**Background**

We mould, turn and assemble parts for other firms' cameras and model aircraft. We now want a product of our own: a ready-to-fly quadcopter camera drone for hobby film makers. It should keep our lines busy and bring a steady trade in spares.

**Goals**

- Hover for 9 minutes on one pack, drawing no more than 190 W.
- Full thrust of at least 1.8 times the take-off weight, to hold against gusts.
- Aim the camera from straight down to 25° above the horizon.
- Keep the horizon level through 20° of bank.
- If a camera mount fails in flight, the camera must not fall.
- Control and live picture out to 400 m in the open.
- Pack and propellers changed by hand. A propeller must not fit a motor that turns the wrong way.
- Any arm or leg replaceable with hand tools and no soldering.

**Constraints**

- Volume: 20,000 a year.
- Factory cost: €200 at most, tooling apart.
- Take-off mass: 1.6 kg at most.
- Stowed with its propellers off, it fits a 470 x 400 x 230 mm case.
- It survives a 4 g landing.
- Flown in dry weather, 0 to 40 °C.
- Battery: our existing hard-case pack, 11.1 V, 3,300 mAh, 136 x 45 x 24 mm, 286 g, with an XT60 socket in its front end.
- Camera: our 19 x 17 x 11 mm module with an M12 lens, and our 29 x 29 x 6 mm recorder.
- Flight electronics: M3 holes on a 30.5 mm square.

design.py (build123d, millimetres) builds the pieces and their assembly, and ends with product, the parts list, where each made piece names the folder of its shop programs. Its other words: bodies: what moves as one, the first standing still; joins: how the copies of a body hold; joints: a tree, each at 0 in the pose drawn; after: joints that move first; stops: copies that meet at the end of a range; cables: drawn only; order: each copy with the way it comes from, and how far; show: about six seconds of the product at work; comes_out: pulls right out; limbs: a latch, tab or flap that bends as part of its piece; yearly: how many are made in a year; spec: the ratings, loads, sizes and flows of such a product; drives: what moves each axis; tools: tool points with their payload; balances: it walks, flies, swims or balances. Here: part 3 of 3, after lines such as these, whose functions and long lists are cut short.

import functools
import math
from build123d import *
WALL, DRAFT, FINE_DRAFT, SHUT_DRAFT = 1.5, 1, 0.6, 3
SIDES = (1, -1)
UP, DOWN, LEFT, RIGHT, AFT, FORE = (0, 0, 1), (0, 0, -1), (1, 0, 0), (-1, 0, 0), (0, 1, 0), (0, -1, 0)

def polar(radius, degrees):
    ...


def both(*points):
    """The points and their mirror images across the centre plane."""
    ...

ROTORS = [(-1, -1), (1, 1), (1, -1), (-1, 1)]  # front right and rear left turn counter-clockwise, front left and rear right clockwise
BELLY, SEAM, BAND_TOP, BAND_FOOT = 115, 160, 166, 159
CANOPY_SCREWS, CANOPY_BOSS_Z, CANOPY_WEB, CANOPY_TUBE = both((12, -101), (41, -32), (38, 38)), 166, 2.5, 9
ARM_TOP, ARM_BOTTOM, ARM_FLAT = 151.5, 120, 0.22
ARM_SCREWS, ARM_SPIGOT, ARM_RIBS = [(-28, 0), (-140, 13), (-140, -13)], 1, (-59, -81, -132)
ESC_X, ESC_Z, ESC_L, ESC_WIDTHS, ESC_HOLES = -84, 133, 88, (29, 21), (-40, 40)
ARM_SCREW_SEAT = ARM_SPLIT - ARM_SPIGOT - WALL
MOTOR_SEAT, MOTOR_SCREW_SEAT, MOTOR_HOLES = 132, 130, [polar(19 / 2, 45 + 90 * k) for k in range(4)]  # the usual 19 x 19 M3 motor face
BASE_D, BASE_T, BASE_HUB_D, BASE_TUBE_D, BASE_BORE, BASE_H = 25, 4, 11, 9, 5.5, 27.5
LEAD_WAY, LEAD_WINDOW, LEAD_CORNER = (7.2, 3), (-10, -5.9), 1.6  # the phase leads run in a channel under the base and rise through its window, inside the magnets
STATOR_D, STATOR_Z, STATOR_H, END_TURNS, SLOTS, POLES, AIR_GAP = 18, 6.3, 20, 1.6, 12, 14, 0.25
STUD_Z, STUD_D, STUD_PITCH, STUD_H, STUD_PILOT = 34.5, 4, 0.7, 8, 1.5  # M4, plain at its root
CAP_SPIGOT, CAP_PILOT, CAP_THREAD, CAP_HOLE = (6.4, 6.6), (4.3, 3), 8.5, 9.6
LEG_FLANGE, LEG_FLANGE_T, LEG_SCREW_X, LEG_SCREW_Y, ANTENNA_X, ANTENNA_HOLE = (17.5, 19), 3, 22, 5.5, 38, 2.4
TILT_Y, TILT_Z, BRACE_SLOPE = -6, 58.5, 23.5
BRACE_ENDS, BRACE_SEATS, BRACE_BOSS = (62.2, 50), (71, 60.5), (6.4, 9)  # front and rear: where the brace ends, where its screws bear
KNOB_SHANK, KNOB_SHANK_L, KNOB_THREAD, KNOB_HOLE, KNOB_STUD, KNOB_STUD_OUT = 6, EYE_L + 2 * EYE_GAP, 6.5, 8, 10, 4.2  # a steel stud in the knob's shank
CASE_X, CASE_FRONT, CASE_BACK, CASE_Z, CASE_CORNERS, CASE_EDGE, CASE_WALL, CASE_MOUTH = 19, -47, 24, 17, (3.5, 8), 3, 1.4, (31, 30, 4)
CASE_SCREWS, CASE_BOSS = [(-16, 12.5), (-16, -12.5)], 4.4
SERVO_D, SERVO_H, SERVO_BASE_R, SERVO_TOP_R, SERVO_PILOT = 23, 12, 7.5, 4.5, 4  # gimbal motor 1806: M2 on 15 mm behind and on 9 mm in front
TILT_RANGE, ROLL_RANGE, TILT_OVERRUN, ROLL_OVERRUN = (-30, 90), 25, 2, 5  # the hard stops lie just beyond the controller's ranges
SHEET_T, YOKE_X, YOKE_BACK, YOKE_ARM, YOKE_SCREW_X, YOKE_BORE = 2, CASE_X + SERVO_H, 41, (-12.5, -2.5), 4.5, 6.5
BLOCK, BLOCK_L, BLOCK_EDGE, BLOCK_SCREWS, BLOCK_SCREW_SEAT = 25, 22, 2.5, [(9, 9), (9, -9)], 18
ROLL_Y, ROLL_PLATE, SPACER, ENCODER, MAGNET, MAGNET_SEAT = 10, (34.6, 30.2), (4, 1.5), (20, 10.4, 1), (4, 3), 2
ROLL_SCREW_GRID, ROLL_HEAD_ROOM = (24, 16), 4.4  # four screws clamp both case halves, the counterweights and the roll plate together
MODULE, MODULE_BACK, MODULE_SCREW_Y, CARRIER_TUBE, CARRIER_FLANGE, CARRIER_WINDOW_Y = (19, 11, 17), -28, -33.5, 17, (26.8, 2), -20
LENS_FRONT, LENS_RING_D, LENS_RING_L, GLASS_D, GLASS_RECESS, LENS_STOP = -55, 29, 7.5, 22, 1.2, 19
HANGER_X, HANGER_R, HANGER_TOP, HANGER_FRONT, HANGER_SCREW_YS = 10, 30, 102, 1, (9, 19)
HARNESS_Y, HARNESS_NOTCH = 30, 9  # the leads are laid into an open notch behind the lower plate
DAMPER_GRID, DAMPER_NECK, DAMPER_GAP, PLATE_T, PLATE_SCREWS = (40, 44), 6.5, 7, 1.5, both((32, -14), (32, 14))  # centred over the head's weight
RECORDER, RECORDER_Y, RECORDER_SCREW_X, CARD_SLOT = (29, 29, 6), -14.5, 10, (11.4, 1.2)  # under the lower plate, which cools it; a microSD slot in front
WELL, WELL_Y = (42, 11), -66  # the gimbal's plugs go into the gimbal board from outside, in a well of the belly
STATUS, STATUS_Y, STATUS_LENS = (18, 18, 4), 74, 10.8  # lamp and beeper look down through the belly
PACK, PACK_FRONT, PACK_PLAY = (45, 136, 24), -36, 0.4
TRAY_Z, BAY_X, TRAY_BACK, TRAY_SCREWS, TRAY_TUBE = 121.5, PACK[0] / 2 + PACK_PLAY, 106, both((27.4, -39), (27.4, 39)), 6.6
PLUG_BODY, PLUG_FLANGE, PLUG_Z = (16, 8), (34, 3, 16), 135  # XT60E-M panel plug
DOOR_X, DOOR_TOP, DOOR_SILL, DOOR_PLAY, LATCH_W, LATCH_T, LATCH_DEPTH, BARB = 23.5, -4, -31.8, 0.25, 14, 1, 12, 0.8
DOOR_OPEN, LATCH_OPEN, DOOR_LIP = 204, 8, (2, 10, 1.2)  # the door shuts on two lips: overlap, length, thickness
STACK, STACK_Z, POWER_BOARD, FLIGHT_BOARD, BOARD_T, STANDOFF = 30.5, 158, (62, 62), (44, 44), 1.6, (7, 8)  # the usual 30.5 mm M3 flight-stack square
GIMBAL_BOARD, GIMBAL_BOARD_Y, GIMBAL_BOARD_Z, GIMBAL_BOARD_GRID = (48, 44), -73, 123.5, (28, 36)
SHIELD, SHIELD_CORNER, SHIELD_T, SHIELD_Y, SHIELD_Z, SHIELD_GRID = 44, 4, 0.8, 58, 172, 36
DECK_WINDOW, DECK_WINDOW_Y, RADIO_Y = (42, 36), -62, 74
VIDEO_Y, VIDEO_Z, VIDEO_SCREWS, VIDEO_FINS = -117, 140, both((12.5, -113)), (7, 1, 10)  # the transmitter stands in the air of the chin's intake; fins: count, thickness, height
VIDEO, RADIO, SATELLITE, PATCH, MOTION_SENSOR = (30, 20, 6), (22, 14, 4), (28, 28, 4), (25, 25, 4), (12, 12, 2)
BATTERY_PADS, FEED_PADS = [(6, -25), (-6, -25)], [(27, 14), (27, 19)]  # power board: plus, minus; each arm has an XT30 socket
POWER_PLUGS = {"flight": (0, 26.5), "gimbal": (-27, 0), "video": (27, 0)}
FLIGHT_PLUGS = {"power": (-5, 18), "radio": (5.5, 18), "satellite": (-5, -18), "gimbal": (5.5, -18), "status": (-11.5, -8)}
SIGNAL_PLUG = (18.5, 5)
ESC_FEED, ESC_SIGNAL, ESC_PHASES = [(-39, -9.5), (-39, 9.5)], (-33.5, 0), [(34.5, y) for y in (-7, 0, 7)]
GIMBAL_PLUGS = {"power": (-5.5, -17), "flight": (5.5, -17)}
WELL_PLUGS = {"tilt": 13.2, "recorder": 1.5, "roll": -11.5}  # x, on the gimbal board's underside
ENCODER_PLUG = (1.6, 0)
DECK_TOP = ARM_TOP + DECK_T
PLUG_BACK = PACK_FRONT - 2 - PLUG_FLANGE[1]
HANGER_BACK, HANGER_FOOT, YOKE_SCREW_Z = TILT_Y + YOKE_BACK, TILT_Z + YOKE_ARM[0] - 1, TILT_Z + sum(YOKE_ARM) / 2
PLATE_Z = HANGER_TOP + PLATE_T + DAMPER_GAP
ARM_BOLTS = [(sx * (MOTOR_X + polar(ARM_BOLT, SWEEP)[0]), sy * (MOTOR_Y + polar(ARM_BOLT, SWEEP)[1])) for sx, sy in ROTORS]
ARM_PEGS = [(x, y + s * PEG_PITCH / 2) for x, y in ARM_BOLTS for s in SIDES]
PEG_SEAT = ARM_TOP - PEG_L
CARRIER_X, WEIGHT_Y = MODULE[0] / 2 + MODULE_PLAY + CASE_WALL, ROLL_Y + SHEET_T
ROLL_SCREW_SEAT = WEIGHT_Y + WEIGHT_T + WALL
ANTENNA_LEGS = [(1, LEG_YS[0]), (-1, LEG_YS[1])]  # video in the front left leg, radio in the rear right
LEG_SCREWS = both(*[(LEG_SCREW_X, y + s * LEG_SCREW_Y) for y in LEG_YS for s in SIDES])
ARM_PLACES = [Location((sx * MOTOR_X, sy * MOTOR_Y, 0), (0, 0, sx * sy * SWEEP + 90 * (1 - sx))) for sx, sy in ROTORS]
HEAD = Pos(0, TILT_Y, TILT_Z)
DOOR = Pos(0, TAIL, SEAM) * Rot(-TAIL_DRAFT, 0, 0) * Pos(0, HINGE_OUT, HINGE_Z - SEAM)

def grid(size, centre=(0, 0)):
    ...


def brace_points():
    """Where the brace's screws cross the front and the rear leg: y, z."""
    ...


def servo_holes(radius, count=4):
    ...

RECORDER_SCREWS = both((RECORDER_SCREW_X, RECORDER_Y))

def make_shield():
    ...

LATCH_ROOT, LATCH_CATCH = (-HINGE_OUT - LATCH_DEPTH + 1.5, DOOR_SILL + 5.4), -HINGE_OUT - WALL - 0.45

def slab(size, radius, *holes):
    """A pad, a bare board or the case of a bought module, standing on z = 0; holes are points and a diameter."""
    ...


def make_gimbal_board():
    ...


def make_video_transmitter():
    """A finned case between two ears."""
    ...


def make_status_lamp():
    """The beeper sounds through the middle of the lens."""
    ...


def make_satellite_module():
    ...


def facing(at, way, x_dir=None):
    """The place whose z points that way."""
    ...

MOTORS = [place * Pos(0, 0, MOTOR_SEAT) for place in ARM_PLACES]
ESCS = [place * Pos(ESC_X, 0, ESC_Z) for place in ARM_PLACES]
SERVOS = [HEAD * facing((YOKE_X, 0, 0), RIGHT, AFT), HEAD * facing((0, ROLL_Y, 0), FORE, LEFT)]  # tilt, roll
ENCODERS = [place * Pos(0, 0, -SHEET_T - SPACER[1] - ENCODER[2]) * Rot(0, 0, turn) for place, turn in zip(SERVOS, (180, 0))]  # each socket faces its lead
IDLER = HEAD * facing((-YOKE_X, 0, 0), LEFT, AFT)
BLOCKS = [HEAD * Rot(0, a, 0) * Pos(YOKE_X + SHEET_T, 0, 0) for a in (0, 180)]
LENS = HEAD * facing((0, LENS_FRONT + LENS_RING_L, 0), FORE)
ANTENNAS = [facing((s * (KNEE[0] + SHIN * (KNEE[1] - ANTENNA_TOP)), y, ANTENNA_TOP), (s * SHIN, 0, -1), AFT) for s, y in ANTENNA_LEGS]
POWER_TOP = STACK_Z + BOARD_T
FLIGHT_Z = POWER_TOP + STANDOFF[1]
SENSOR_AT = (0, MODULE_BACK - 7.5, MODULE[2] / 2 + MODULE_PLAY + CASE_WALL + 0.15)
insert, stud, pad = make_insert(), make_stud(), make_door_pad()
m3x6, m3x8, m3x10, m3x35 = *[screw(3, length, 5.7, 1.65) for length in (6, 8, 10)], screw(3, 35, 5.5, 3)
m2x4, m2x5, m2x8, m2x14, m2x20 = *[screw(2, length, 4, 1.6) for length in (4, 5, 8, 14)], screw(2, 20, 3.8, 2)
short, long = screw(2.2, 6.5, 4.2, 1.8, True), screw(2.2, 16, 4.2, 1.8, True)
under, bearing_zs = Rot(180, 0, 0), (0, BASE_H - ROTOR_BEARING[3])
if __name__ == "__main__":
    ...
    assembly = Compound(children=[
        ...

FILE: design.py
        Pos(0, GIMBAL_BOARD_Y, GIMBAL_BOARD_Z) * make_gimbal_board(),  # Gimbal board-1
        Pos(0, SHIELD_Y, SHIELD_Z) * make_shield(),  # Shield-1
        Pos(0, SHIELD_Y, SHIELD_Z + SHIELD_T) * make_satellite_module(),  # Satellite module-1
        Pos(0, VIDEO_Y, VIDEO_Z) * make_video_transmitter(),  # Video transmitter-1
        Pos(0, RADIO_Y, DECK_TOP) * slab(RADIO, 1.5),  # Radio receiver-1
        Pos(0, STATUS_Y, BELLY + WALL) * make_status_lamp(),  # Status lamp-1
        *[Pos(*at, BELLY) * under * insert for at in LEG_SCREWS],  # Leg insert
        *[Pos(*at, TRAY_Z) * insert for at in TRAY_SCREWS],  # Tray insert
        *[Pos(*at, PLATE_Z + PLATE_T) * under * insert for at in PLATE_SCREWS],  # Plate insert
        *[Pos(*at, CANOPY_BOSS_Z) * under * insert for at in CANOPY_SCREWS],  # Canopy insert
        *[Pos(*at, PEG_SEAT) * insert for at in ARM_PEGS],  # Arm top insert
        *[Pos(*at, ARM_BOTTOM) * under * insert for at in ARM_BOLTS],  # Arm bottom insert
        *[Pos(*at, STACK_Z) * insert for at in grid((STACK, STACK))],  # Stack insert
        *[p * facing((BLOCK_L, 0, 0), LEFT) * insert for p in BLOCKS],  # Block insert
        *[Pos(*at, BELLY - LEG_FLANGE_T) * under * m3x8 for at in LEG_SCREWS],  # Leg screw
        *[Pos(*at, DECK_TOP) * m3x35 for at in TRAY_SCREWS],  # Tray screw
        *[Pos(*at, PLATE_Z) * under * m3x6 for at in PLATE_SCREWS],  # Plate screw
        *[Pos(*at, CANOPY_BOSS_Z - CANOPY_WEB) * under * m3x6 for at in CANOPY_SCREWS],  # Canopy screw
        *[Pos(*at, DECK_TOP) * m3x10 for at in ARM_PEGS],  # Arm top screw
        *[Pos(*at, ARM_BOTTOM - CANOPY_WEB) * under * m3x6 for at in ARM_BOLTS],  # Arm bottom screw
        *[Pos(*at, FLIGHT_Z + BOARD_T) * m3x6 for at in grid((STACK, STACK))],  # Stack screw
        *[p * Pos(*at, MOTOR_SCREW_SEAT) * under * m3x6 for p in ARM_PLACES for at in MOTOR_HOLES],  # Motor screw
        *[p * Pos(*at, ARM_SCREW_SEAT) * under * short for p in ARM_PLACES for at in ARM_SCREWS],  # Arm shell screw
        *[p * Pos(x, 0, BOARD_T) * short for p in ESCS for x in ESC_HOLES],  # Controller screw
        *[Pos(*at, GIMBAL_BOARD_Z + BOARD_T) * short for at in grid(GIMBAL_BOARD_GRID, (0, GIMBAL_BOARD_Y))],  # Gimbal board screw
        *[Pos(*at, SHIELD_Z + SHIELD_T) * short for at in grid((SHIELD_GRID, SHIELD_GRID), (0, SHIELD_Y))],  # Shield screw
        *[Pos(*at, VIDEO_Z + BOARD_T) * short for at in VIDEO_SCREWS],  # Transmitter screw
        *[Pos(*at, HANGER_TOP + PLATE_T) * m2x4 for at in RECORDER_SCREWS],  # Recorder screw
        *[Pos(0, y, HANGER_TOP + PLATE_T) * short for y in HANGER_SCREW_YS],  # Hanger screw
        *[facing((s * YOKE_SCREW_X, HANGER_BACK + SHEET_T, YOKE_SCREW_Z), AFT) * short for s in SIDES],  # Yoke screw
        *[HEAD * facing((-ARM_SPIGOT - WALL, *at), RIGHT) * short for at in CASE_SCREWS],  # Case screw
        *[facing((s * seat, *at), (s, 0, 0)) * long for s in SIDES for at, seat in zip(brace_points(), BRACE_SEATS)],  # Brace screw
        *[p * Pos(*at, SERVO_H + CASE_WALL) * m2x4 for p in SERVOS for at in servo_holes(SERVO_TOP_R)],  # Rotor screw
        *[HEAD * facing((s * (CARRIER_X + 0.1), MODULE_SCREW_Y, 0), (s, 0, 0)) * m2x4 for s in SIDES],  # Module screw
        *[HEAD * facing((x, ROLL_SCREW_SEAT, z), AFT) * m2x14 for x, z in grid(ROLL_SCREW_GRID)],  # Roll plate screw
        *[SERVOS[0] * Pos(*at, -SHEET_T) * under * m2x5 for at in servo_holes(SERVO_BASE_R)[1::2]],  # Stator screw
        *[IDLER * Pos(*at, -SHEET_T) * under * m2x5 for at in servo_holes(SERVO_BASE_R)],  # Housing screw
        *[p * Pos(*at, 0) * under * m2x8 for p in ENCODERS for at in servo_holes(SERVO_BASE_R, 2)],  # Encoder screw
        *[p * facing((BLOCK_SCREW_SEAT, *at), LEFT) * m2x20 for p in BLOCKS for at in BLOCK_SCREWS],  # Block screw
    ])


def copies(name, count, first=1):
    return [f"{name}-{first + k}" for k in range(count)]


def share(name, count, k):
    """The copies that belong to the k-th of several like units."""
    return copies(name, count, k * count + 1)


def handed(name, k):
    return f"{'CCW' if k < 2 else 'CW'} {name}-{k % 2 + 1}"


def put(names, way=None, travel=40):
    return {"put": [names] if isinstance(names, str) else names, **({"from": list(way), "travel": travel} if way else {})}


def group(name, *steps):
    return {"group": name, "steps": list(steps)}


def point(place, *at):
    return [round(v, 2) for v in (place * Pos(*at)).position]


def made(name, material, finish, **more):
    return name, {"folder": name.lower().replace(" ", "_"), "material": material, "finish": finish, **more}


def thread(male, d, pitch, start, end, left=False):
    return {"male": male, "d": d, "pitch": pitch, "from": list(start), "to": list(end), **({"left": True} if left else {})}


def arm_steps(k):
    """The shaft enters the upper bearing while a tube through the base's bore backs its inner ring; the lower bearing follows, under a punch that bears on both its rings."""
    n = k + 1
    bearings = [[f"Motor bearing {ring}-{2 * k + j}" for ring in ("outer", "inner")] for j in (1, 2)]
    return [group(f"arm {n}",
                  put(handed("arm bottom", k)), put(f"Arm bottom insert-{n}", DOWN, 10),
                  group(f"motor {n}", put(f"Motor base-{n}"), put(bearings[1], UP, 10), put(f"Stator-{n}", UP, 30),
                        group(f"bell {n}", put(handed("bell", k)), put(f"Motor shaft-{n}", DOWN, 12), put(f"Flux ring-{n}", DOWN, 36), put(f"Magnet ring-{n}", DOWN, 32)),
                        put(f"@bell {n}", UP), put(bearings[0], DOWN, 10), put(f"Shim-{n}", DOWN, 5), put(f"Clip-{n}", RIGHT, 20)),
                  put(f"@motor {n}", UP, 20), put(share("Motor screw", 4, k), DOWN, 12), put(f"Speed controller-{n}", UP, 15), put(share("Controller screw", 2, k), UP, 18),
                  group(f"arm top {n}", put(handed("arm top", k)), put(share("Arm top insert", 2, k), UP, 12), put(f"Vent-{n}", UP, 10)),
                  put(f"@arm top {n}", UP), put(share("Arm shell screw", 3, k), DOWN, 30)),
            put(f"@arm {n}", point(Rot(ARM_PLACES[k].orientation), 1000, 0, 0), 70)]


def skid_steps(side, k):
    return group(f"{side} skid", put(f"{side} skid inner-1"), put(f"Antenna-{k + 1}", (SIDES[k], 0, 0), 20), put(f"{side} skid outer-1", (SIDES[k], 0, 0), 50), {"put": [f"Sleeve-{k + 1}"], "in_place": "opened"})


def cable(d, finish, *stops):
    """Each stop is a point on the frame, or a body and a point."""
    return {"d": d, "finish": finish, "through": [list(stop) if isinstance(stop[0], str) else ["frame", list(stop)] for stop in stops]}


def twisted(way, lane, d, pitch=25):
    """The points of one wire of a pair that is twisted along that way."""
    line = Edge.make_spline([Vector(at) for at in way])
    count = round(4 * line.length / pitch)
    places = [facing(line @ (k / count), line % (k / count), (line % (k / count)).cross(Vector(LEFT))) for k in range(count + 1)]
    return [point(place, *polar(lane * (d / 2 + 0.1), 90 * k), 0) for k, place in enumerate(places)]

def arm_cables(k):
    (sx, sy), arm, esc, top, (way_x, way_y) = ROTORS[k], ARM_PLACES[k], ESCS[k], ESC_Z + BOARD_T, ARM_BOLTS[1]
    over_deck = [(way_x, way_y, 151), (30.5, way_y - 8, 160), (29, 48, 161.5), (28, 36, 167), (27, 29, 179)]
    way = [point(arm, -148, 0, 140), point(arm, -168, 0, 139), *[(sx * x, sy * y, z) for x, y, z in over_deck]]
    out = []
    for (x, y), pad, lane, finish in zip(ESC_FEED, FEED_PADS, (-1, 1), ("red rubber", "black rubber")):
        x = ESC_X + x
        out.append(cable(2.2, finish, ["frame", point(arm, x, y, top), UP], point(arm, x - 7, 0.72 * y, top + 7), point(arm, -140, 2.5 * lane, 141), *twisted(way, lane, 2.2), (sx * pad[0], sy * (pad[1] + 5), 185.5 - lane),
                         ["frame", [sx * pad[0], sy * pad[1], POWER_TOP + 17], DOWN], ["frame", [sx * pad[0], sy * pad[1], POWER_TOP], DOWN]))
    x = ESC_X + ESC_SIGNAL[0]
    out.append(cable(1.4, "white rubber", ["frame", point(arm, x, 0, top), UP], point(arm, x - 7, 0, top + 7), point(arm, -144, 0, 144), point(arm, -168, 0, 143.5), ["frame", [sx * (way_x - 2), sy * (way_y - 4), 153], UP],
                     (sx * 25.5, sy * 62, 160), (sx * 24.5, sy * 40, 166), (sx * 21, sy * 22, 181), ["frame", [sx * SIGNAL_PLUG[0], sy * SIGNAL_PLUG[1], FLIGHT_Z + BOARD_T], DOWN]))
    channel, window = MOTOR_SEAT + LEAD_WAY[1] / 2, sum(LEAD_WINDOW) / 2
    for (x, y), past_tube, lane, finish in zip(ESC_PHASES, (-5.5, 5, 7.3), (-2.3, 0, 2.3), ("red rubber", "yellow rubber", "black rubber")):
        out.append(cable(2.2, finish, ["frame", point(esc, x, y, BOARD_T), UP], point(arm, ESC_X + x + 6, (y + past_tube) / 2, top + 5.5), point(arm, -28, past_tube, 137), point(arm, -21, (past_tube + lane) / 2, channel + 0.8),
                         point(arm, -15, lane, channel - 0.1), point(arm, LEAD_WINDOW[0] - 0.5, lane, channel), point(arm, window, lane, channel + 1.5), point(arm, window + 0.8, lane, MOTOR_SEAT + STATOR_Z - END_TURNS)))
    return out


def head(body, *at):
    return [body, point(HEAD, *at)]


def body_cables():
    flight_top, gimbal_top, roof, floor = FLIGHT_Z + BOARD_T, GIMBAL_BOARD_Z + BOARD_T, SHIELD_Z + SHIELD_T, BELLY + WALL + 2
    power = {name: ["frame", [*at, POWER_TOP], UP] for name, at in POWER_PLUGS.items()}
    flight = {name: ["frame", [*at, flight_top], DOWN] for name, at in FLIGHT_PLUGS.items()}
    gimbal = {name: [at[0], GIMBAL_BOARD_Y + at[1], gimbal_top] for name, at in GIMBAL_PLUGS.items()}
    out = [cable(3.4, finish, ["frame", [s * 3.6, PLUG_BACK - 4, PLUG_Z], FORE], ["frame", [s * 1.8, -58, 149], UP], ["frame", [s * 1.8, -57, 158], UP], ["frame", [s * 1.8, -41, 171], AFT], ["frame", [*pad, POWER_TOP], DOWN])
           for s, pad, finish in zip(SIDES, BATTERY_PADS, ("red rubber", "black rubber"))]
    out += [cable(2, "black rubber", power["flight"], (0, 27.5, 172), (-2.5, 23.5, 181), flight["power"]),
            cable(2.2, "red rubber", power["video"], (24, -3, 177), (17, -16, 178), (13.5, -34, 170), (13, -52, 163), (5, -84, 162), (0, -96, 159.5), (0, -101, 151), (0, -102.5, 145.5), (0, VIDEO_Y + VIDEO[1] / 2, VIDEO_Z + 3)),
            cable(2.2, "red rubber", power["gimbal"], (-24, -3, 177), (-17, -16, 178), (-12, -34, 170), (-9.5, -48, 161), (-9, -60, 150), (-6, -82, 139), ["frame", gimbal["power"], DOWN]),
            cable(2, "black rubber", ["frame", [0, RADIO_Y - 3, DECK_TOP + RADIO[2]], UP], (1, 62, 165), (4, 38, 166), (5.5, 28, 178), (5.5, 22, 181), flight["radio"]),
            cable(1.8, "black rubber", ["frame", [-8, SHIELD_Y - SATELLITE[1] / 2, roof + 2], FORE], (-9, 25, 183), (-7, -9, 183), flight["satellite"]),
            cable(1.6, "white rubber", ["frame", gimbal["flight"], UP], (6, -82, 139), (9, -60, 150), (9.5, -48, 161), (10, -38, 170), (7, -26, 181), flight["gimbal"]),
            cable(1.6, "white rubber", ["frame", [0, STATUS_Y - STATUS[1] / 2, floor], FORE], (0, 10, floor), (0, -34, floor), (-2, -44, floor + 0.5), (-6, -48, 124), (-10, -50, 135), (-13, -52, 150), (-14, -48, 163), (-12.5, -32, 177),
                  (-11.5, -16, 182), flight["status"])]
    leads = [[["frame", [VIDEO[1] / 2, VIDEO_Y - 5, VIDEO_Z + 4], LEFT], (18, -120, 142), (23, -112, 132), (27, -101, 121), (32, -94, floor), (36.5, -88.5, floor)],
             [["frame", [-RADIO[0] / 2, RADIO_Y - 5, DECK_TOP + 3], RIGHT], (-19, 63, 158), (-23.5, 54, 157.8), (-29, 49, 155.5), (-37, 47, 155), (-42.5, 46.5, 148), (-42, 46.5, 134), (-38.5, 52, 123)]]
    for (s, y), lead, antenna in zip(ANTENNA_LEGS, leads, ANTENNAS):
        leg = [(s * x, y + dy, z) for x, dy, z in ((ANTENNA_X, 0, BELLY + 2), (ANTENNA_X, 0, BELLY), (ANTENNA_X + 0.6, 0, BELLY - 3), (45, 0, 104), (52, 2.3, 95), (57.5, 3.7 if y > 0 else 2.3, 85), (61.5, 2, 74))]
        out.append(cable(1.1, "black rubber", *lead, *leg, point(antenna, 0, 0, 0)))
    return out


def well_plug(name, shift=0):
    return ["frame", [WELL_PLUGS[name] + shift, WELL_Y, GIMBAL_BOARD_Z], DOWN]


def harness(side, shift):
    """One lead's way from the belly's well, between the damper plates, down the hanger and into a side block; its shift lays it beside the others."""
    between_plates = PLATE_Z - DAMPER_GAP / 2
    way = [(11, WELL_Y + 5, 111), (8, -46, 108.5), (4, -28, between_plates), (3, 20, between_plates + 0.5), (2.2, HARNESS_Y - 1, between_plates + 0.5), (2.2, HARNESS_Y + 2.4, 104), (2.2, HARNESS_Y + 2.4, 97),
           (2.2, 31, 76), (8, 38, 63), (22, 39, 59), (33, 30, 59), (36.5, 16, TILT_Z), (37.5, TILT_Y + 11, TILT_Z)]
    return [well_plug("tilt" if side > 0 else "roll", 3 * shift[2]), *[[side * (u + shift[0]), v + shift[1], w + shift[2]] for u, v, w in way]]


def gimbal_cables():
    def through_trunnion(dy, dz, first=()):
        lead = harness(-1, (dy * dz, dy, dz))
        return [*([*first, *lead[-4:]] if first else lead), head("frame", -43, 7 + dy, dz), head("frame", -41, 1 + dy, dz), ["frame", point(HEAD, -33, dy, dz), LEFT], ["camera", point(HEAD, -21, dy, dz), LEFT]]

    lane, recorder_z, (tilt_encoder, roll_encoder) = 0.7, HANGER_TOP - RECORDER[2] / 2, [[point(place, x, 0, z) for x, z in ((-9, -3), (-3, -2), (ENCODER_PLUG[0], 0))] for place in ENCODERS]
    from_recorder = [["frame", [-RECORDER[0] / 2, RECORDER_Y + 9, recorder_z], RIGHT], (-18.5, -1, 97.5), (-16, 10, 95), (-12, 24, 89), (-12, 32, 76), (-15, 37, 64)]
    return [cable(1.8, "black rubber", *harness(1, (0, lane, -lane)), *tilt_encoder[1:]),
            cable(1.8, "black rubber", *harness(1, (0, -lane, lane))[:-3], (27, 28, 61), head("frame", YOKE_X - 2, SERVO_D / 2, 0)),
            cable(1.8, "black rubber", well_plug("recorder"), (1, WELL_Y + 5, 111), (-2, -47, 107), (-8, -37, 102), ["frame", [-10, RECORDER_Y - RECORDER[1] / 2, recorder_z], AFT]),
            cable(1.2, "black rubber", *through_trunnion(lane, lane), head("camera", -15.5, 4, 1), head("camera", -15, 11, 0), head("camera", -13.5, 16, 0), *[["camera", at] for at in roll_encoder]),
            cable(1.2, "black rubber", *through_trunnion(lane, -lane), head("camera", -15.5, 3, -2), head("camera", -SERVO_D / 2, ROLL_Y - 2, 0)),
            cable(1.2, "black rubber", *through_trunnion(-lane, -lane, from_recorder), head("camera", -14.8, -4, -1), head("camera", -14, -11, 1), head("lens", -10, CARRIER_WINDOW_Y + 1, 0.5), head("lens", -4, CARRIER_WINDOW_Y - 1.5, 0), head("lens", 0, MODULE_BACK, 0)),
            cable(1.2, "white rubber", *through_trunnion(-lane, lane), head("camera", -14.8, -4, 1), head("camera", -14, -11, 3), head("camera", -12, -17, 6), head("lens", -4, -23, 10.8), head("lens", 0, SENSOR_AT[1] + MOTION_SENSOR[1] / 2, SENSOR_AT[2] + 1))]


WHITE, GREY, DARK, NYLON, SHELL, ALLOY, STRIP = "white plastic", "#b4b4b4 plastic", "black plastic", "PA6-GF30", "PC-ABS", "aluminium 6061-T6", "aluminium 5052-H32"
OUTRUNNER, SERVO = "frameless outrunner motor 1820 with N38SH magnets, 1000 rpm/V, 11.1 V 140 W", "brushless gimbal motor 1806, 11.1 V 4 W"
FASTENERS = {"INSERT M3x4": ["Leg insert", "Tray insert", "Plate insert", "Canopy insert", "Arm top insert", "Arm bottom insert", "Stack insert", "Block insert"],
             "ISO7380 M3x6": ["Plate screw", "Canopy screw", "Arm bottom screw", "Stack screw", "Motor screw"], "ISO7380 M3x8": ["Leg screw"], "ISO7380 M3x10": ["Arm top screw"], "ISO4762 M3x35": ["Tray screw"],
             "TAPPING 2.2x6.5": ["Arm shell screw", "Controller screw", "Gimbal board screw", "Shield screw", "Transmitter screw", "Hanger screw", "Yoke screw", "Case screw"], "TAPPING 2.2x16": ["Brace screw"],
             "ISO7045 M2x4": ["Rotor screw", "Module screw", "Recorder screw"], "ISO7045 M2x5": ["Stator screw", "Housing screw"], "ISO7045 M2x8": ["Encoder screw"], "ISO7045 M2x14": ["Roll plate screw"], "ISO4762 M2x20": ["Block screw"],
             "BEARING 683": ["Motor bearing outer", "Motor bearing inner"], "BEARING 688": ["Tilt bearing outer", "Tilt bearing inner"], "DIN6799 2.3": ["Clip"], "ISO4026 M3x10": ["Knob stud"]}
ROTOR_NAMES = [f"rotor {k + 1}" for k in range(4)]
SPIN = [1, 1, -1, -1]

product = {
    "name": "Quadcopter camera drone",
    "yearly": 20000,
    "pieces": {
        **dict([*[made(name, SHELL, WHITE) for name in ("Hull", "Canopy")], made("Door", "PC", WHITE), made("Battery tray", "PC-ABS V0", DARK), made("Centre frame", NYLON, DARK), made("Vent", "ABS", "dark grey plastic"),
                *[made(f"{hand} {name}", NYLON, WHITE) for hand in ("CCW", "CW") for name in ("arm top", "arm bottom", "propeller")],
                *[made(f"{side} skid {half}", NYLON, WHITE) for side in ("Left", "Right") for half in ("outer", "inner")], made("Brace", NYLON, WHITE), made("Sleeve", "rubber EPDM", "#e6e6e6 plastic"),
                made("Motor base", ALLOY, "aluminium"), made("Flux ring", "free-cutting steel 11SMnPb30", "white paint"), made("Motor shaft", "stainless steel 420", "stainless steel"),
                *[made(f"{hand} bell", ALLOY, "white paint", threads=[thread(True, STUD_D, STUD_PITCH, (0, 0, STUD_Z + STUD_H), (0, 0, STUD_Z + STUD_PILOT), hand == "CW")]) for hand in ("CCW", "CW")],
                *[made(f"{hand} cap", ALLOY, "white paint", threads=[thread(False, STUD_D, STUD_PITCH, (0, 0, CAP_PILOT[1]), (0, 0, CAP_THREAD), hand == "CW")]) for hand in ("CCW", "CW")],
                made("Hanger", NYLON, DARK), made("Camera carrier", SHELL, "dark grey plastic"), *[made(name, SHELL, GREY) for name in ("Left camera case", "Right camera case", "Side block", "Lens ring")],
                *[made(name, STRIP, "aluminium") for name in ("Upper damper plate", "Lower damper plate", "Roll plate", "Shield", "Yoke")],
                made("Bearing housing", ALLOY, "aluminium"), made("Counterweight", "brass C360", "brass"), made("Knob", ALLOY, "aluminium", threads=[thread(False, 3, 0.5, (0, 0, 0), (0, 0, KNOB_THREAD))]),
                made("Door pad", "foam", "black foam"), made("Speed controller", "FR4", DARK), *[made(name, "FR4", "green plastic") for name in ("Power board", "Flight board", "Gimbal board", "Encoder board")]]),
        **{name: {"bought": size} for size, names in FASTENERS.items() for name in names},
        "Stator": {"bought": OUTRUNNER, "material": "copper", "finish": "copper", "grams": 24},
        "Magnet ring": {"bought": OUTRUNNER, "material": "steel", "finish": "nickel", "grams": 8},
        "Shim": {"bought": "shim ring 3 x 4.3 x 0.3", "material": "brass", "finish": "brass", "grams": 0.02},
        "Gimbal stator": {"bought": SERVO, "material": "aluminium", "finish": "grey paint", "grams": 10, "threads": [thread(False, 2, 0.4, (*at, 0), (*at, 4)) for at in servo_holes(SERVO_BASE_R)]},
        "Gimbal rotor": {"bought": SERVO, "material": "aluminium", "finish": "grey paint", "grams": 9, "threads": [thread(False, 2, 0.4, (*at, SERVO_H), (*at, 9.1)) for at in servo_holes(SERVO_TOP_R)]},
        "Encoder magnet": {"bought": "diametrically magnetised disc magnet 4 x 3", "material": "steel", "finish": "nickel", "grams": 0.3},
        "Spacer": {"bought": "brass spacer 2.2 x 4 x 1.5", "material": "brass", "finish": "brass", "grams": 0.1},
        "Hinge pin": {"bought": "knurled hinge pin 2 x 24", "material": "stainless steel", "finish": "stainless steel", "grams": 0.6},
        "Stop pin": {"bought": "slotted spring pin 1.5 x 6", "material": "stainless steel", "finish": "stainless steel", "grams": 0.06},
        "Battery": {"bought": "hard-case lithium-polymer battery pack 3S 11.1 V 3300 mAh 40C with on/off button, protection board, thermistor and XT60 socket", "material": "plastic", "finish": "dark grey plastic", "grams": 286},
        "Battery plug": {"bought": "XT60E-M panel plug, 60 A", "material": "PA6", "finish": "yellow plastic", "grams": 5},
        "Camera module": {"bought": "HD camera module 19 x 17 x 11 with M12 lens and coaxial lead, 3.3 V 0.5 W", "material": "plastic", "finish": GREY, "grams": 10,
                          "threads": [thread(False, 2, 0.4, (s * MODULE[0] / 2, MODULE_SCREW_Y, 0), (s * 6, MODULE_SCREW_Y, 0)) for s in SIDES]},
        "Recorder": {"bought": "HD video and photo recorder module 29 x 29 with microSD slot, shutter input and live video output, 5 V 2 W", "material": "aluminium", "finish": "black paint", "grams": 11,
                     "threads": [thread(False, 2, 0.4, (*at, RECORDER[2]), (*at, RECORDER[2] - 4)) for at in both((RECORDER_SCREW_X, 0))]},
        "Status lamp": {"bought": "three-colour LED status lamp module with beeper, 5 V 0.5 W", "material": "plastic", "finish": "clear", "grams": 2},
        "Motion sensor": {"bought": "six-axis motion sensor module, 3.3 V", "material": "FR4", "finish": DARK, "grams": 0.6},
        "Cover glass": {"bought": "coated glass disc 22 x 1", "material": "glass", "finish": "clear", "grams": 1},
        "Satellite module": {"bought": "satellite receiver module with 25 x 25 patch and compass, 5 V 0.3 W", "material": "ceramic", "finish": "#c8b496 plastic", "grams": 14},
        "Video transmitter": {"bought": "5.8 GHz video transmitter module with finned heat sink, 11.1 V 2 W", "material": "aluminium", "finish": "black paint", "grams": 12},
        "Radio receiver": {"bought": "2.4 GHz radio receiver module with telemetry, 5 V 0.4 W", "material": "plastic", "finish": DARK, "grams": 3},
        "Rubber standoff": {"bought": "anti-vibration standoff M3, 7 x 8", "material": "rubber", "finish": "black rubber", "grams": 1.2,
                            "threads": [thread(True, 3, 0.5, (0, 0, -6), (0, 0, 0)), thread(False, 3, 0.5, (0, 0, STANDOFF[1]), (0, 0, STANDOFF[1] - 5))]},
        "Damper": {"bought": "gimbal damper ball 12 x 14", "material": "silicone", "finish": "black rubber", "grams": 0.8},
        "Cable bush": {"bought": "rubber cable sleeve 5.2 x 6.8 x 7", "material": "rubber", "finish": "black rubber", "grams": 0.2},
        "Antenna": {"bought": "dipole antenna 8.8 x 6.4 x 30 for 2.4 and 5.8 GHz, with coaxial lead and MMCX plug", "material": "brass", "finish": DARK, "grams": 2},
    },
    "bodies": {
        "frame": ["Hull-1"],
        **{name: [*[f"{part}-{k + 1}" for part in ("Flux ring", "Magnet ring", "Motor shaft", "Shim", "Clip")], *[handed(part, k) for part in ("bell", "propeller", "cap")], *share("Motor bearing inner", 2, k)] for k, name in enumerate(ROTOR_NAMES)},
        "camera": ["Left camera case-1", "Right camera case-1", *copies("Case screw", 2), "Gimbal rotor-1", "Encoder magnet-1", *share("Rotor screw", 4, 0), "Tilt bearing inner-1",
                   "Roll plate-1", *copies("Counterweight", 2), *copies("Roll plate screw", 4), "Gimbal stator-2", "Encoder board-2", *share("Spacer", 2, 1), *share("Encoder screw", 2, 1)],
        "lens": ["Camera carrier-1", "Gimbal rotor-2", "Encoder magnet-2", *share("Rotor screw", 4, 1), "Camera module-1", *copies("Module screw", 2), "Motion sensor-1", "Lens ring-1", "Cover glass-1"],
        "door": ["Door-1", *copies("Door pad", 2)],
        "pack": ["Battery-1"],
    },
    # The knurled inserts are melted in, not pressed; the skids' weld is ultrasonic, and melts the tongues' bite; the modules and door pads stick by foam tape
    # Stators and magnets are set in a high-temperature cement, and cooled by the propellers' wash through the bells' vents
    # Screws in metal have a locking patch, and each stud is locked in its knob; the hinge pin's knurl is left undrawn; each motor's shim is picked for 0.05 end play
    "joins": [
        *[[name, "Hull-1", "press"] for name in copies("Leg insert", 8) + copies("Tray insert", 4) + copies("Plate insert", 4) + ["Hinge pin-1"]],
        *[[name, "Canopy-1", "press"] for name in copies("Canopy insert", 6)], *[[name, "Centre frame-1", "press"] for name in copies("Stack insert", 4)],
        *[join for k, n in enumerate(range(1, 5)) for join in (
            *[[name, handed("arm top", k), "press"] for name in share("Arm top insert", 2, k)], [f"Arm bottom insert-{n}", handed("arm bottom", k), "press"], [f"Vent-{n}", handed("arm top", k), "glue"],
            [handed("propeller", k), handed("cap", k), "overmould"],
            [f"Stator-{n}", f"Motor base-{n}", "glue"], [f"Magnet ring-{n}", f"Flux ring-{n}", "glue"], [f"Flux ring-{n}", handed("bell", k), "press"], [f"Motor shaft-{n}", handed("bell", k), "press"],
            *[[name, f"Motor base-{n}", "press"] for name in share("Motor bearing outer", 2, k)],
            *[[name, f"Motor shaft-{n}", "press"] for name in share("Motor bearing inner", 2, k)])],  # a push fit, between the bell's boss and the clip
        *[join for n, side in ((1, "Left"), (2, "Right")) for join in (
            [f"{side} skid outer-1", f"{side} skid inner-1", "weld"], [f"Sleeve-{n}", f"{side} skid outer-1", "glue"], [f"Antenna-{n}", f"{side} skid inner-1", "glue"],
            [f"Block insert-{n}", f"Side block-{n}", "press"], [f"Encoder magnet-{n}", f"Gimbal rotor-{n}", "glue"], [f"Door pad-{n}", "Door-1", "glue"])],
        *[[name, "Bearing housing-1", "press"] for name in ("Cable bush-1", "Stop pin-1", "Tilt bearing outer-1")], ["Tilt bearing inner-1", "Right camera case-1", "glue"],
        ["Lens ring-1", "Camera carrier-1", "glue"], ["Cover glass-1", "Lens ring-1", "glue"], ["Motion sensor-1", "Camera carrier-1", "glue"],
        ["Satellite module-1", "Shield-1", "glue"], ["Status lamp-1", "Hull-1", "glue"], ["Radio receiver-1", "Centre frame-1", "glue"],
    ],
    "joints": [
        *[{"name": name, "type": "hinge", "on": "frame", "moves": name, "at": point(place, 0, 0, BASE_H / 2), "axis": UP} for name, place in zip(ROTOR_NAMES, MOTORS)],
        {"name": "tilt", "type": "hinge", "on": "frame", "moves": "camera", "at": point(HEAD, 0, 0, 0), "axis": LEFT, "range": list(TILT_RANGE)},  # the controller levels the camera for landing
        {"name": "roll", "type": "hinge", "on": "camera", "moves": "lens", "at": point(HEAD, 0, 0, 0), "axis": AFT, "range": [-ROLL_RANGE, ROLL_RANGE]},
        {"name": "door", "type": "hinge", "on": "frame", "moves": "door", "at": point(DOOR, 0, 0, 0), "axis": LEFT, "range": [0, DOOR_OPEN], "after": {"latch": LATCH_OPEN}},
        {"name": "pack", "type": "slide", "on": "frame", "moves": "pack", "at": [0, PACK_FRONT, PLUG_Z], "axis": AFT, "range": [0, 155], "after": {"door": DOOR_OPEN}, "comes_out": True},
    ],
    "stops": [{"joint": "door", "at": 0, "between": ["Door-1", "Hull-1"]}, {"joint": "door", "at": DOOR_OPEN, "between": ["Door-1", "Canopy-1"]}],
    "limbs": [{"name": "latch", "of": "Door-1", "box": [[-LATCH_W / 2 - 0.5, LATCH_ROOT[0], DOOR_SILL - 2], [LATCH_W / 2 + 0.5, 2, LATCH_ROOT[1]]], "at": point(DOOR, 0, LATCH_ROOT[0] - 1, LATCH_ROOT[1] - 1), "axis": LEFT, "range": [0, LATCH_OPEN]}],
    # Rotors: 0.0095 N m/A. At 1,500 g hover takes 0.065 N m and 51 W each at 5,300 rpm; full throttle, capped by the speed controllers and for seconds only, 0.11 N m and 123 W for 690 g of thrust each at 7,000 rpm; they coast down unbraked
    # Gimbal motors: 28 ohm windings take 0.4 A from 11.1 V, so their peak is hardly above their rating
    "drives": [*[{"joint": name, "by": [f"Stator-{k + 1}", f"Magnet ring-{k + 1}"], "rated": 0.075, "peak": 0.11, "speed": 42000} for k, name in enumerate(ROTOR_NAMES)],
               *[{"joint": name, "by": [f"Gimbal stator-{n}", f"Gimbal rotor-{n}"], "rated": 0.02, "peak": 0.021, "speed": 90} for n, name in ((1, "tilt"), (2, "roll"))]],
    "tools": [{"on": "Cover glass-1", "at": point(LENS, 0, 0, LENS_RING_L - GLASS_RECESS), "payload_kg": 0}],  # the camera is the whole payload
    "balances": True,
    # Rails: 11.1 V from the pack through the XT60 plug and 14 AWG to the power board, 17 A in hover and 52 A for seconds; 5 V 2 A from its converter; 3.3 V made on the flight and gimbal boards.
    # Each rotor motor: three phase wires from its 13 A speed controller, which has a twisted 18 AWG pair to an XT30 socket of the power board and a signal pair from the flight board.
    # Tilt motor and encoder: the left plug in the belly's well. Roll motor, encoder and motion sensor: the right plug, through the hollow trunnion.
    # Recorder: the middle plug, with 5 V, shutter line and live video; it feeds the camera by a coaxial lead through the trunnion.
    # Satellite module, radio receiver with telemetry, status lamp with beeper, and gimbal board: plugs of the flight board. Video transmitter and gimbal board: 11.1 V plugs of the power board.
    # The antennas lie in the front left and rear right legs, and are plugged in before the canopy goes on. The satellite module's case earths the shield.
    # There is no brake or stop button: the controllers stop on disarming or loss of signal, and the pack's button, or pulling the pack, isolates everything.
    # The leads through the trunnion get their plugs on the bench, as the head is built; a harness is drawn as one round lead
    "cables": [*[c for k in range(4) for c in arm_cables(k)], *body_cables(), *gimbal_cables()],
    "order": [
        put("Hull-1"), put(copies("Leg insert", 8) + copies("Plate insert", 4), DOWN, 12), put(copies("Tray insert", 4), UP, 60),
        group("gear", put("Brace-1"), skid_steps("Left", 0), put("@Left skid", LEFT, 60), put(share("Brace screw", 2, 0), LEFT), skid_steps("Right", 1), put("@Right skid", RIGHT, 60), put(share("Brace screw", 2, 1), RIGHT)),
        put("@gear", DOWN, 85), put(copies("Leg screw", 8), DOWN, 20),
        put(["Status lamp-1", "Video transmitter-1", "Gimbal board-1"], UP, 55), put(copies("Transmitter screw", 2) + copies("Gimbal board screw", 4), UP, 55), put("Battery tray-1", UP, 50), put("Battery plug-1", UP, 45),
        *[step for k in range(4) for step in arm_steps(k)], put(copies("Arm bottom screw", 4), DOWN, 15),
        group("centre frame", put("Centre frame-1"), put(copies("Stack insert", 4), UP, 30)), put("@centre frame", UP), put(copies("Arm top screw", 8) + copies("Tray screw", 4), UP, 65),
        put("Power board-1", UP), put(copies("Rubber standoff", 4), UP), put("Flight board-1", UP), put(copies("Stack screw", 4), UP),
        put("Radio receiver-1", UP), put("Shield-1", UP), put(copies("Shield screw", 4), UP), put("Satellite module-1", UP),
        # Every lead inside the body is plugged in by now; the gimbal's plugs go into the belly's well from outside
        group("canopy", put("Canopy-1"), put(copies("Canopy insert", 6), DOWN, 15)), put("@canopy", UP), put(copies("Canopy screw", 6), DOWN, 65),
        group("mount", put("Lower damper plate-1"), put(["Hanger-1", "Recorder-1"], DOWN, 10), put(copies("Hanger screw", 2) + copies("Recorder screw", 2), UP, 12), put(copies("Damper", 4), UP, 12), put("Upper damper plate-1", UP, 12)),
        put("@mount", DOWN, 15), put(copies("Plate screw", 4), DOWN, 75),
        group("head",
              put("Left camera case-1"), put(["Gimbal stator-1", "Gimbal rotor-1"], LEFT, 10), put(share("Rotor screw", 4, 0), RIGHT, 30),
              group("lens", put(["Gimbal stator-2", "Gimbal rotor-2"]), put("Encoder magnet-2", AFT, 10), put("Camera carrier-1", FORE, 10), put(share("Rotor screw", 4, 1), FORE, 60),
                    put("Camera module-1", FORE, 25), put("Module screw-1", LEFT, 12), put("Module screw-2", RIGHT, 12), put("Motion sensor-1", UP, 10), put("Lens ring-1", FORE, 12), put("Cover glass-1", FORE, 10),
                    put("Roll plate-1", AFT, 10), put(share("Spacer", 2, 1), AFT, 10), put("Encoder board-2", AFT, 10), put(share("Encoder screw", 2, 1), AFT, 15)),
              put("@lens", RIGHT, 30), put(copies("Counterweight", 2), RIGHT, 35), put(share("Roll plate screw", 2, 0), AFT, 20),
              put("Right camera case-1", RIGHT, 25), put(copies("Case screw", 2), RIGHT, 35), put(share("Roll plate screw", 2, 1), AFT, 20),
              group("idler", put("Bearing housing-1"), put(["Tilt bearing outer-1", "Tilt bearing inner-1"], LEFT, 10), put("Stop pin-1", LEFT, 10)), put("@idler", RIGHT, 12),
              put("Yoke-1", AFT), put(copies("Stator screw", 2), LEFT, 12), put(copies("Housing screw", 4), RIGHT, 12), put("Cable bush-1", RIGHT, 12),
              put("Encoder magnet-1", LEFT, 10), put(share("Spacer", 2, 0), LEFT, 10), put("Encoder board-1", LEFT, 10), put(share("Encoder screw", 2, 0), LEFT, 15),
              *[step for k, way in enumerate((LEFT, RIGHT)) for step in (put(f"Side block-{k + 1}", way, 12), put(f"Block insert-{k + 1}", way, 10), put(share("Block screw", 2, k), way, 30))]),
        put("@head", DOWN), put(copies("Yoke screw", 2), AFT, 90),
        *[step for n, way, back in ((1, LEFT, RIGHT), (2, RIGHT, LEFT)) for step in (group(f"knob {n}", put(f"Knob-{n}"), put(f"Knob stud-{n}", back, 10)), put(f"@knob {n}", way, 25))],
        *[step for k in range(4) for step in (group(f"propeller {k + 1}", put(handed("cap", k)), put(handed("propeller", k), DOWN, 10)), put(f"@propeller {k + 1}", UP, 15))],
        put("Battery-1", AFT, 155), group("door", put("Door-1"), put(copies("Door pad", 2), FORE, 15)), put("@door", AFT, 25), put("Hinge pin-1", LEFT, 60),
    ],
    "show": [{"move": {**{name: way * 720 * (k + 1) for name, way in zip(ROTOR_NAMES, SPIN)}, **camera}, "seconds": 1.2, "steady": True}
             for k, camera in enumerate(({"tilt": -30}, {"tilt": 20, "roll": 25}, {"tilt": 60, "roll": -25}, {"tilt": 90, "roll": 0}, {"tilt": 0}))],
    "spec": {"grams": 1400, "volts": 11.1, "watts": 190, "run_hours": 0.15,
             "loads": [{"on": f"Motor base-{k + 1}", "newtons": 8, "way": UP, "at": point(place, 0, 0, BASE_T)} for k, place in enumerate(MOTORS[:2])] + [{"on": "Battery tray-1", "newtons": 55, "way": DOWN}]},  # full thrust on a front and a rear arm; a landing at 4 g
}
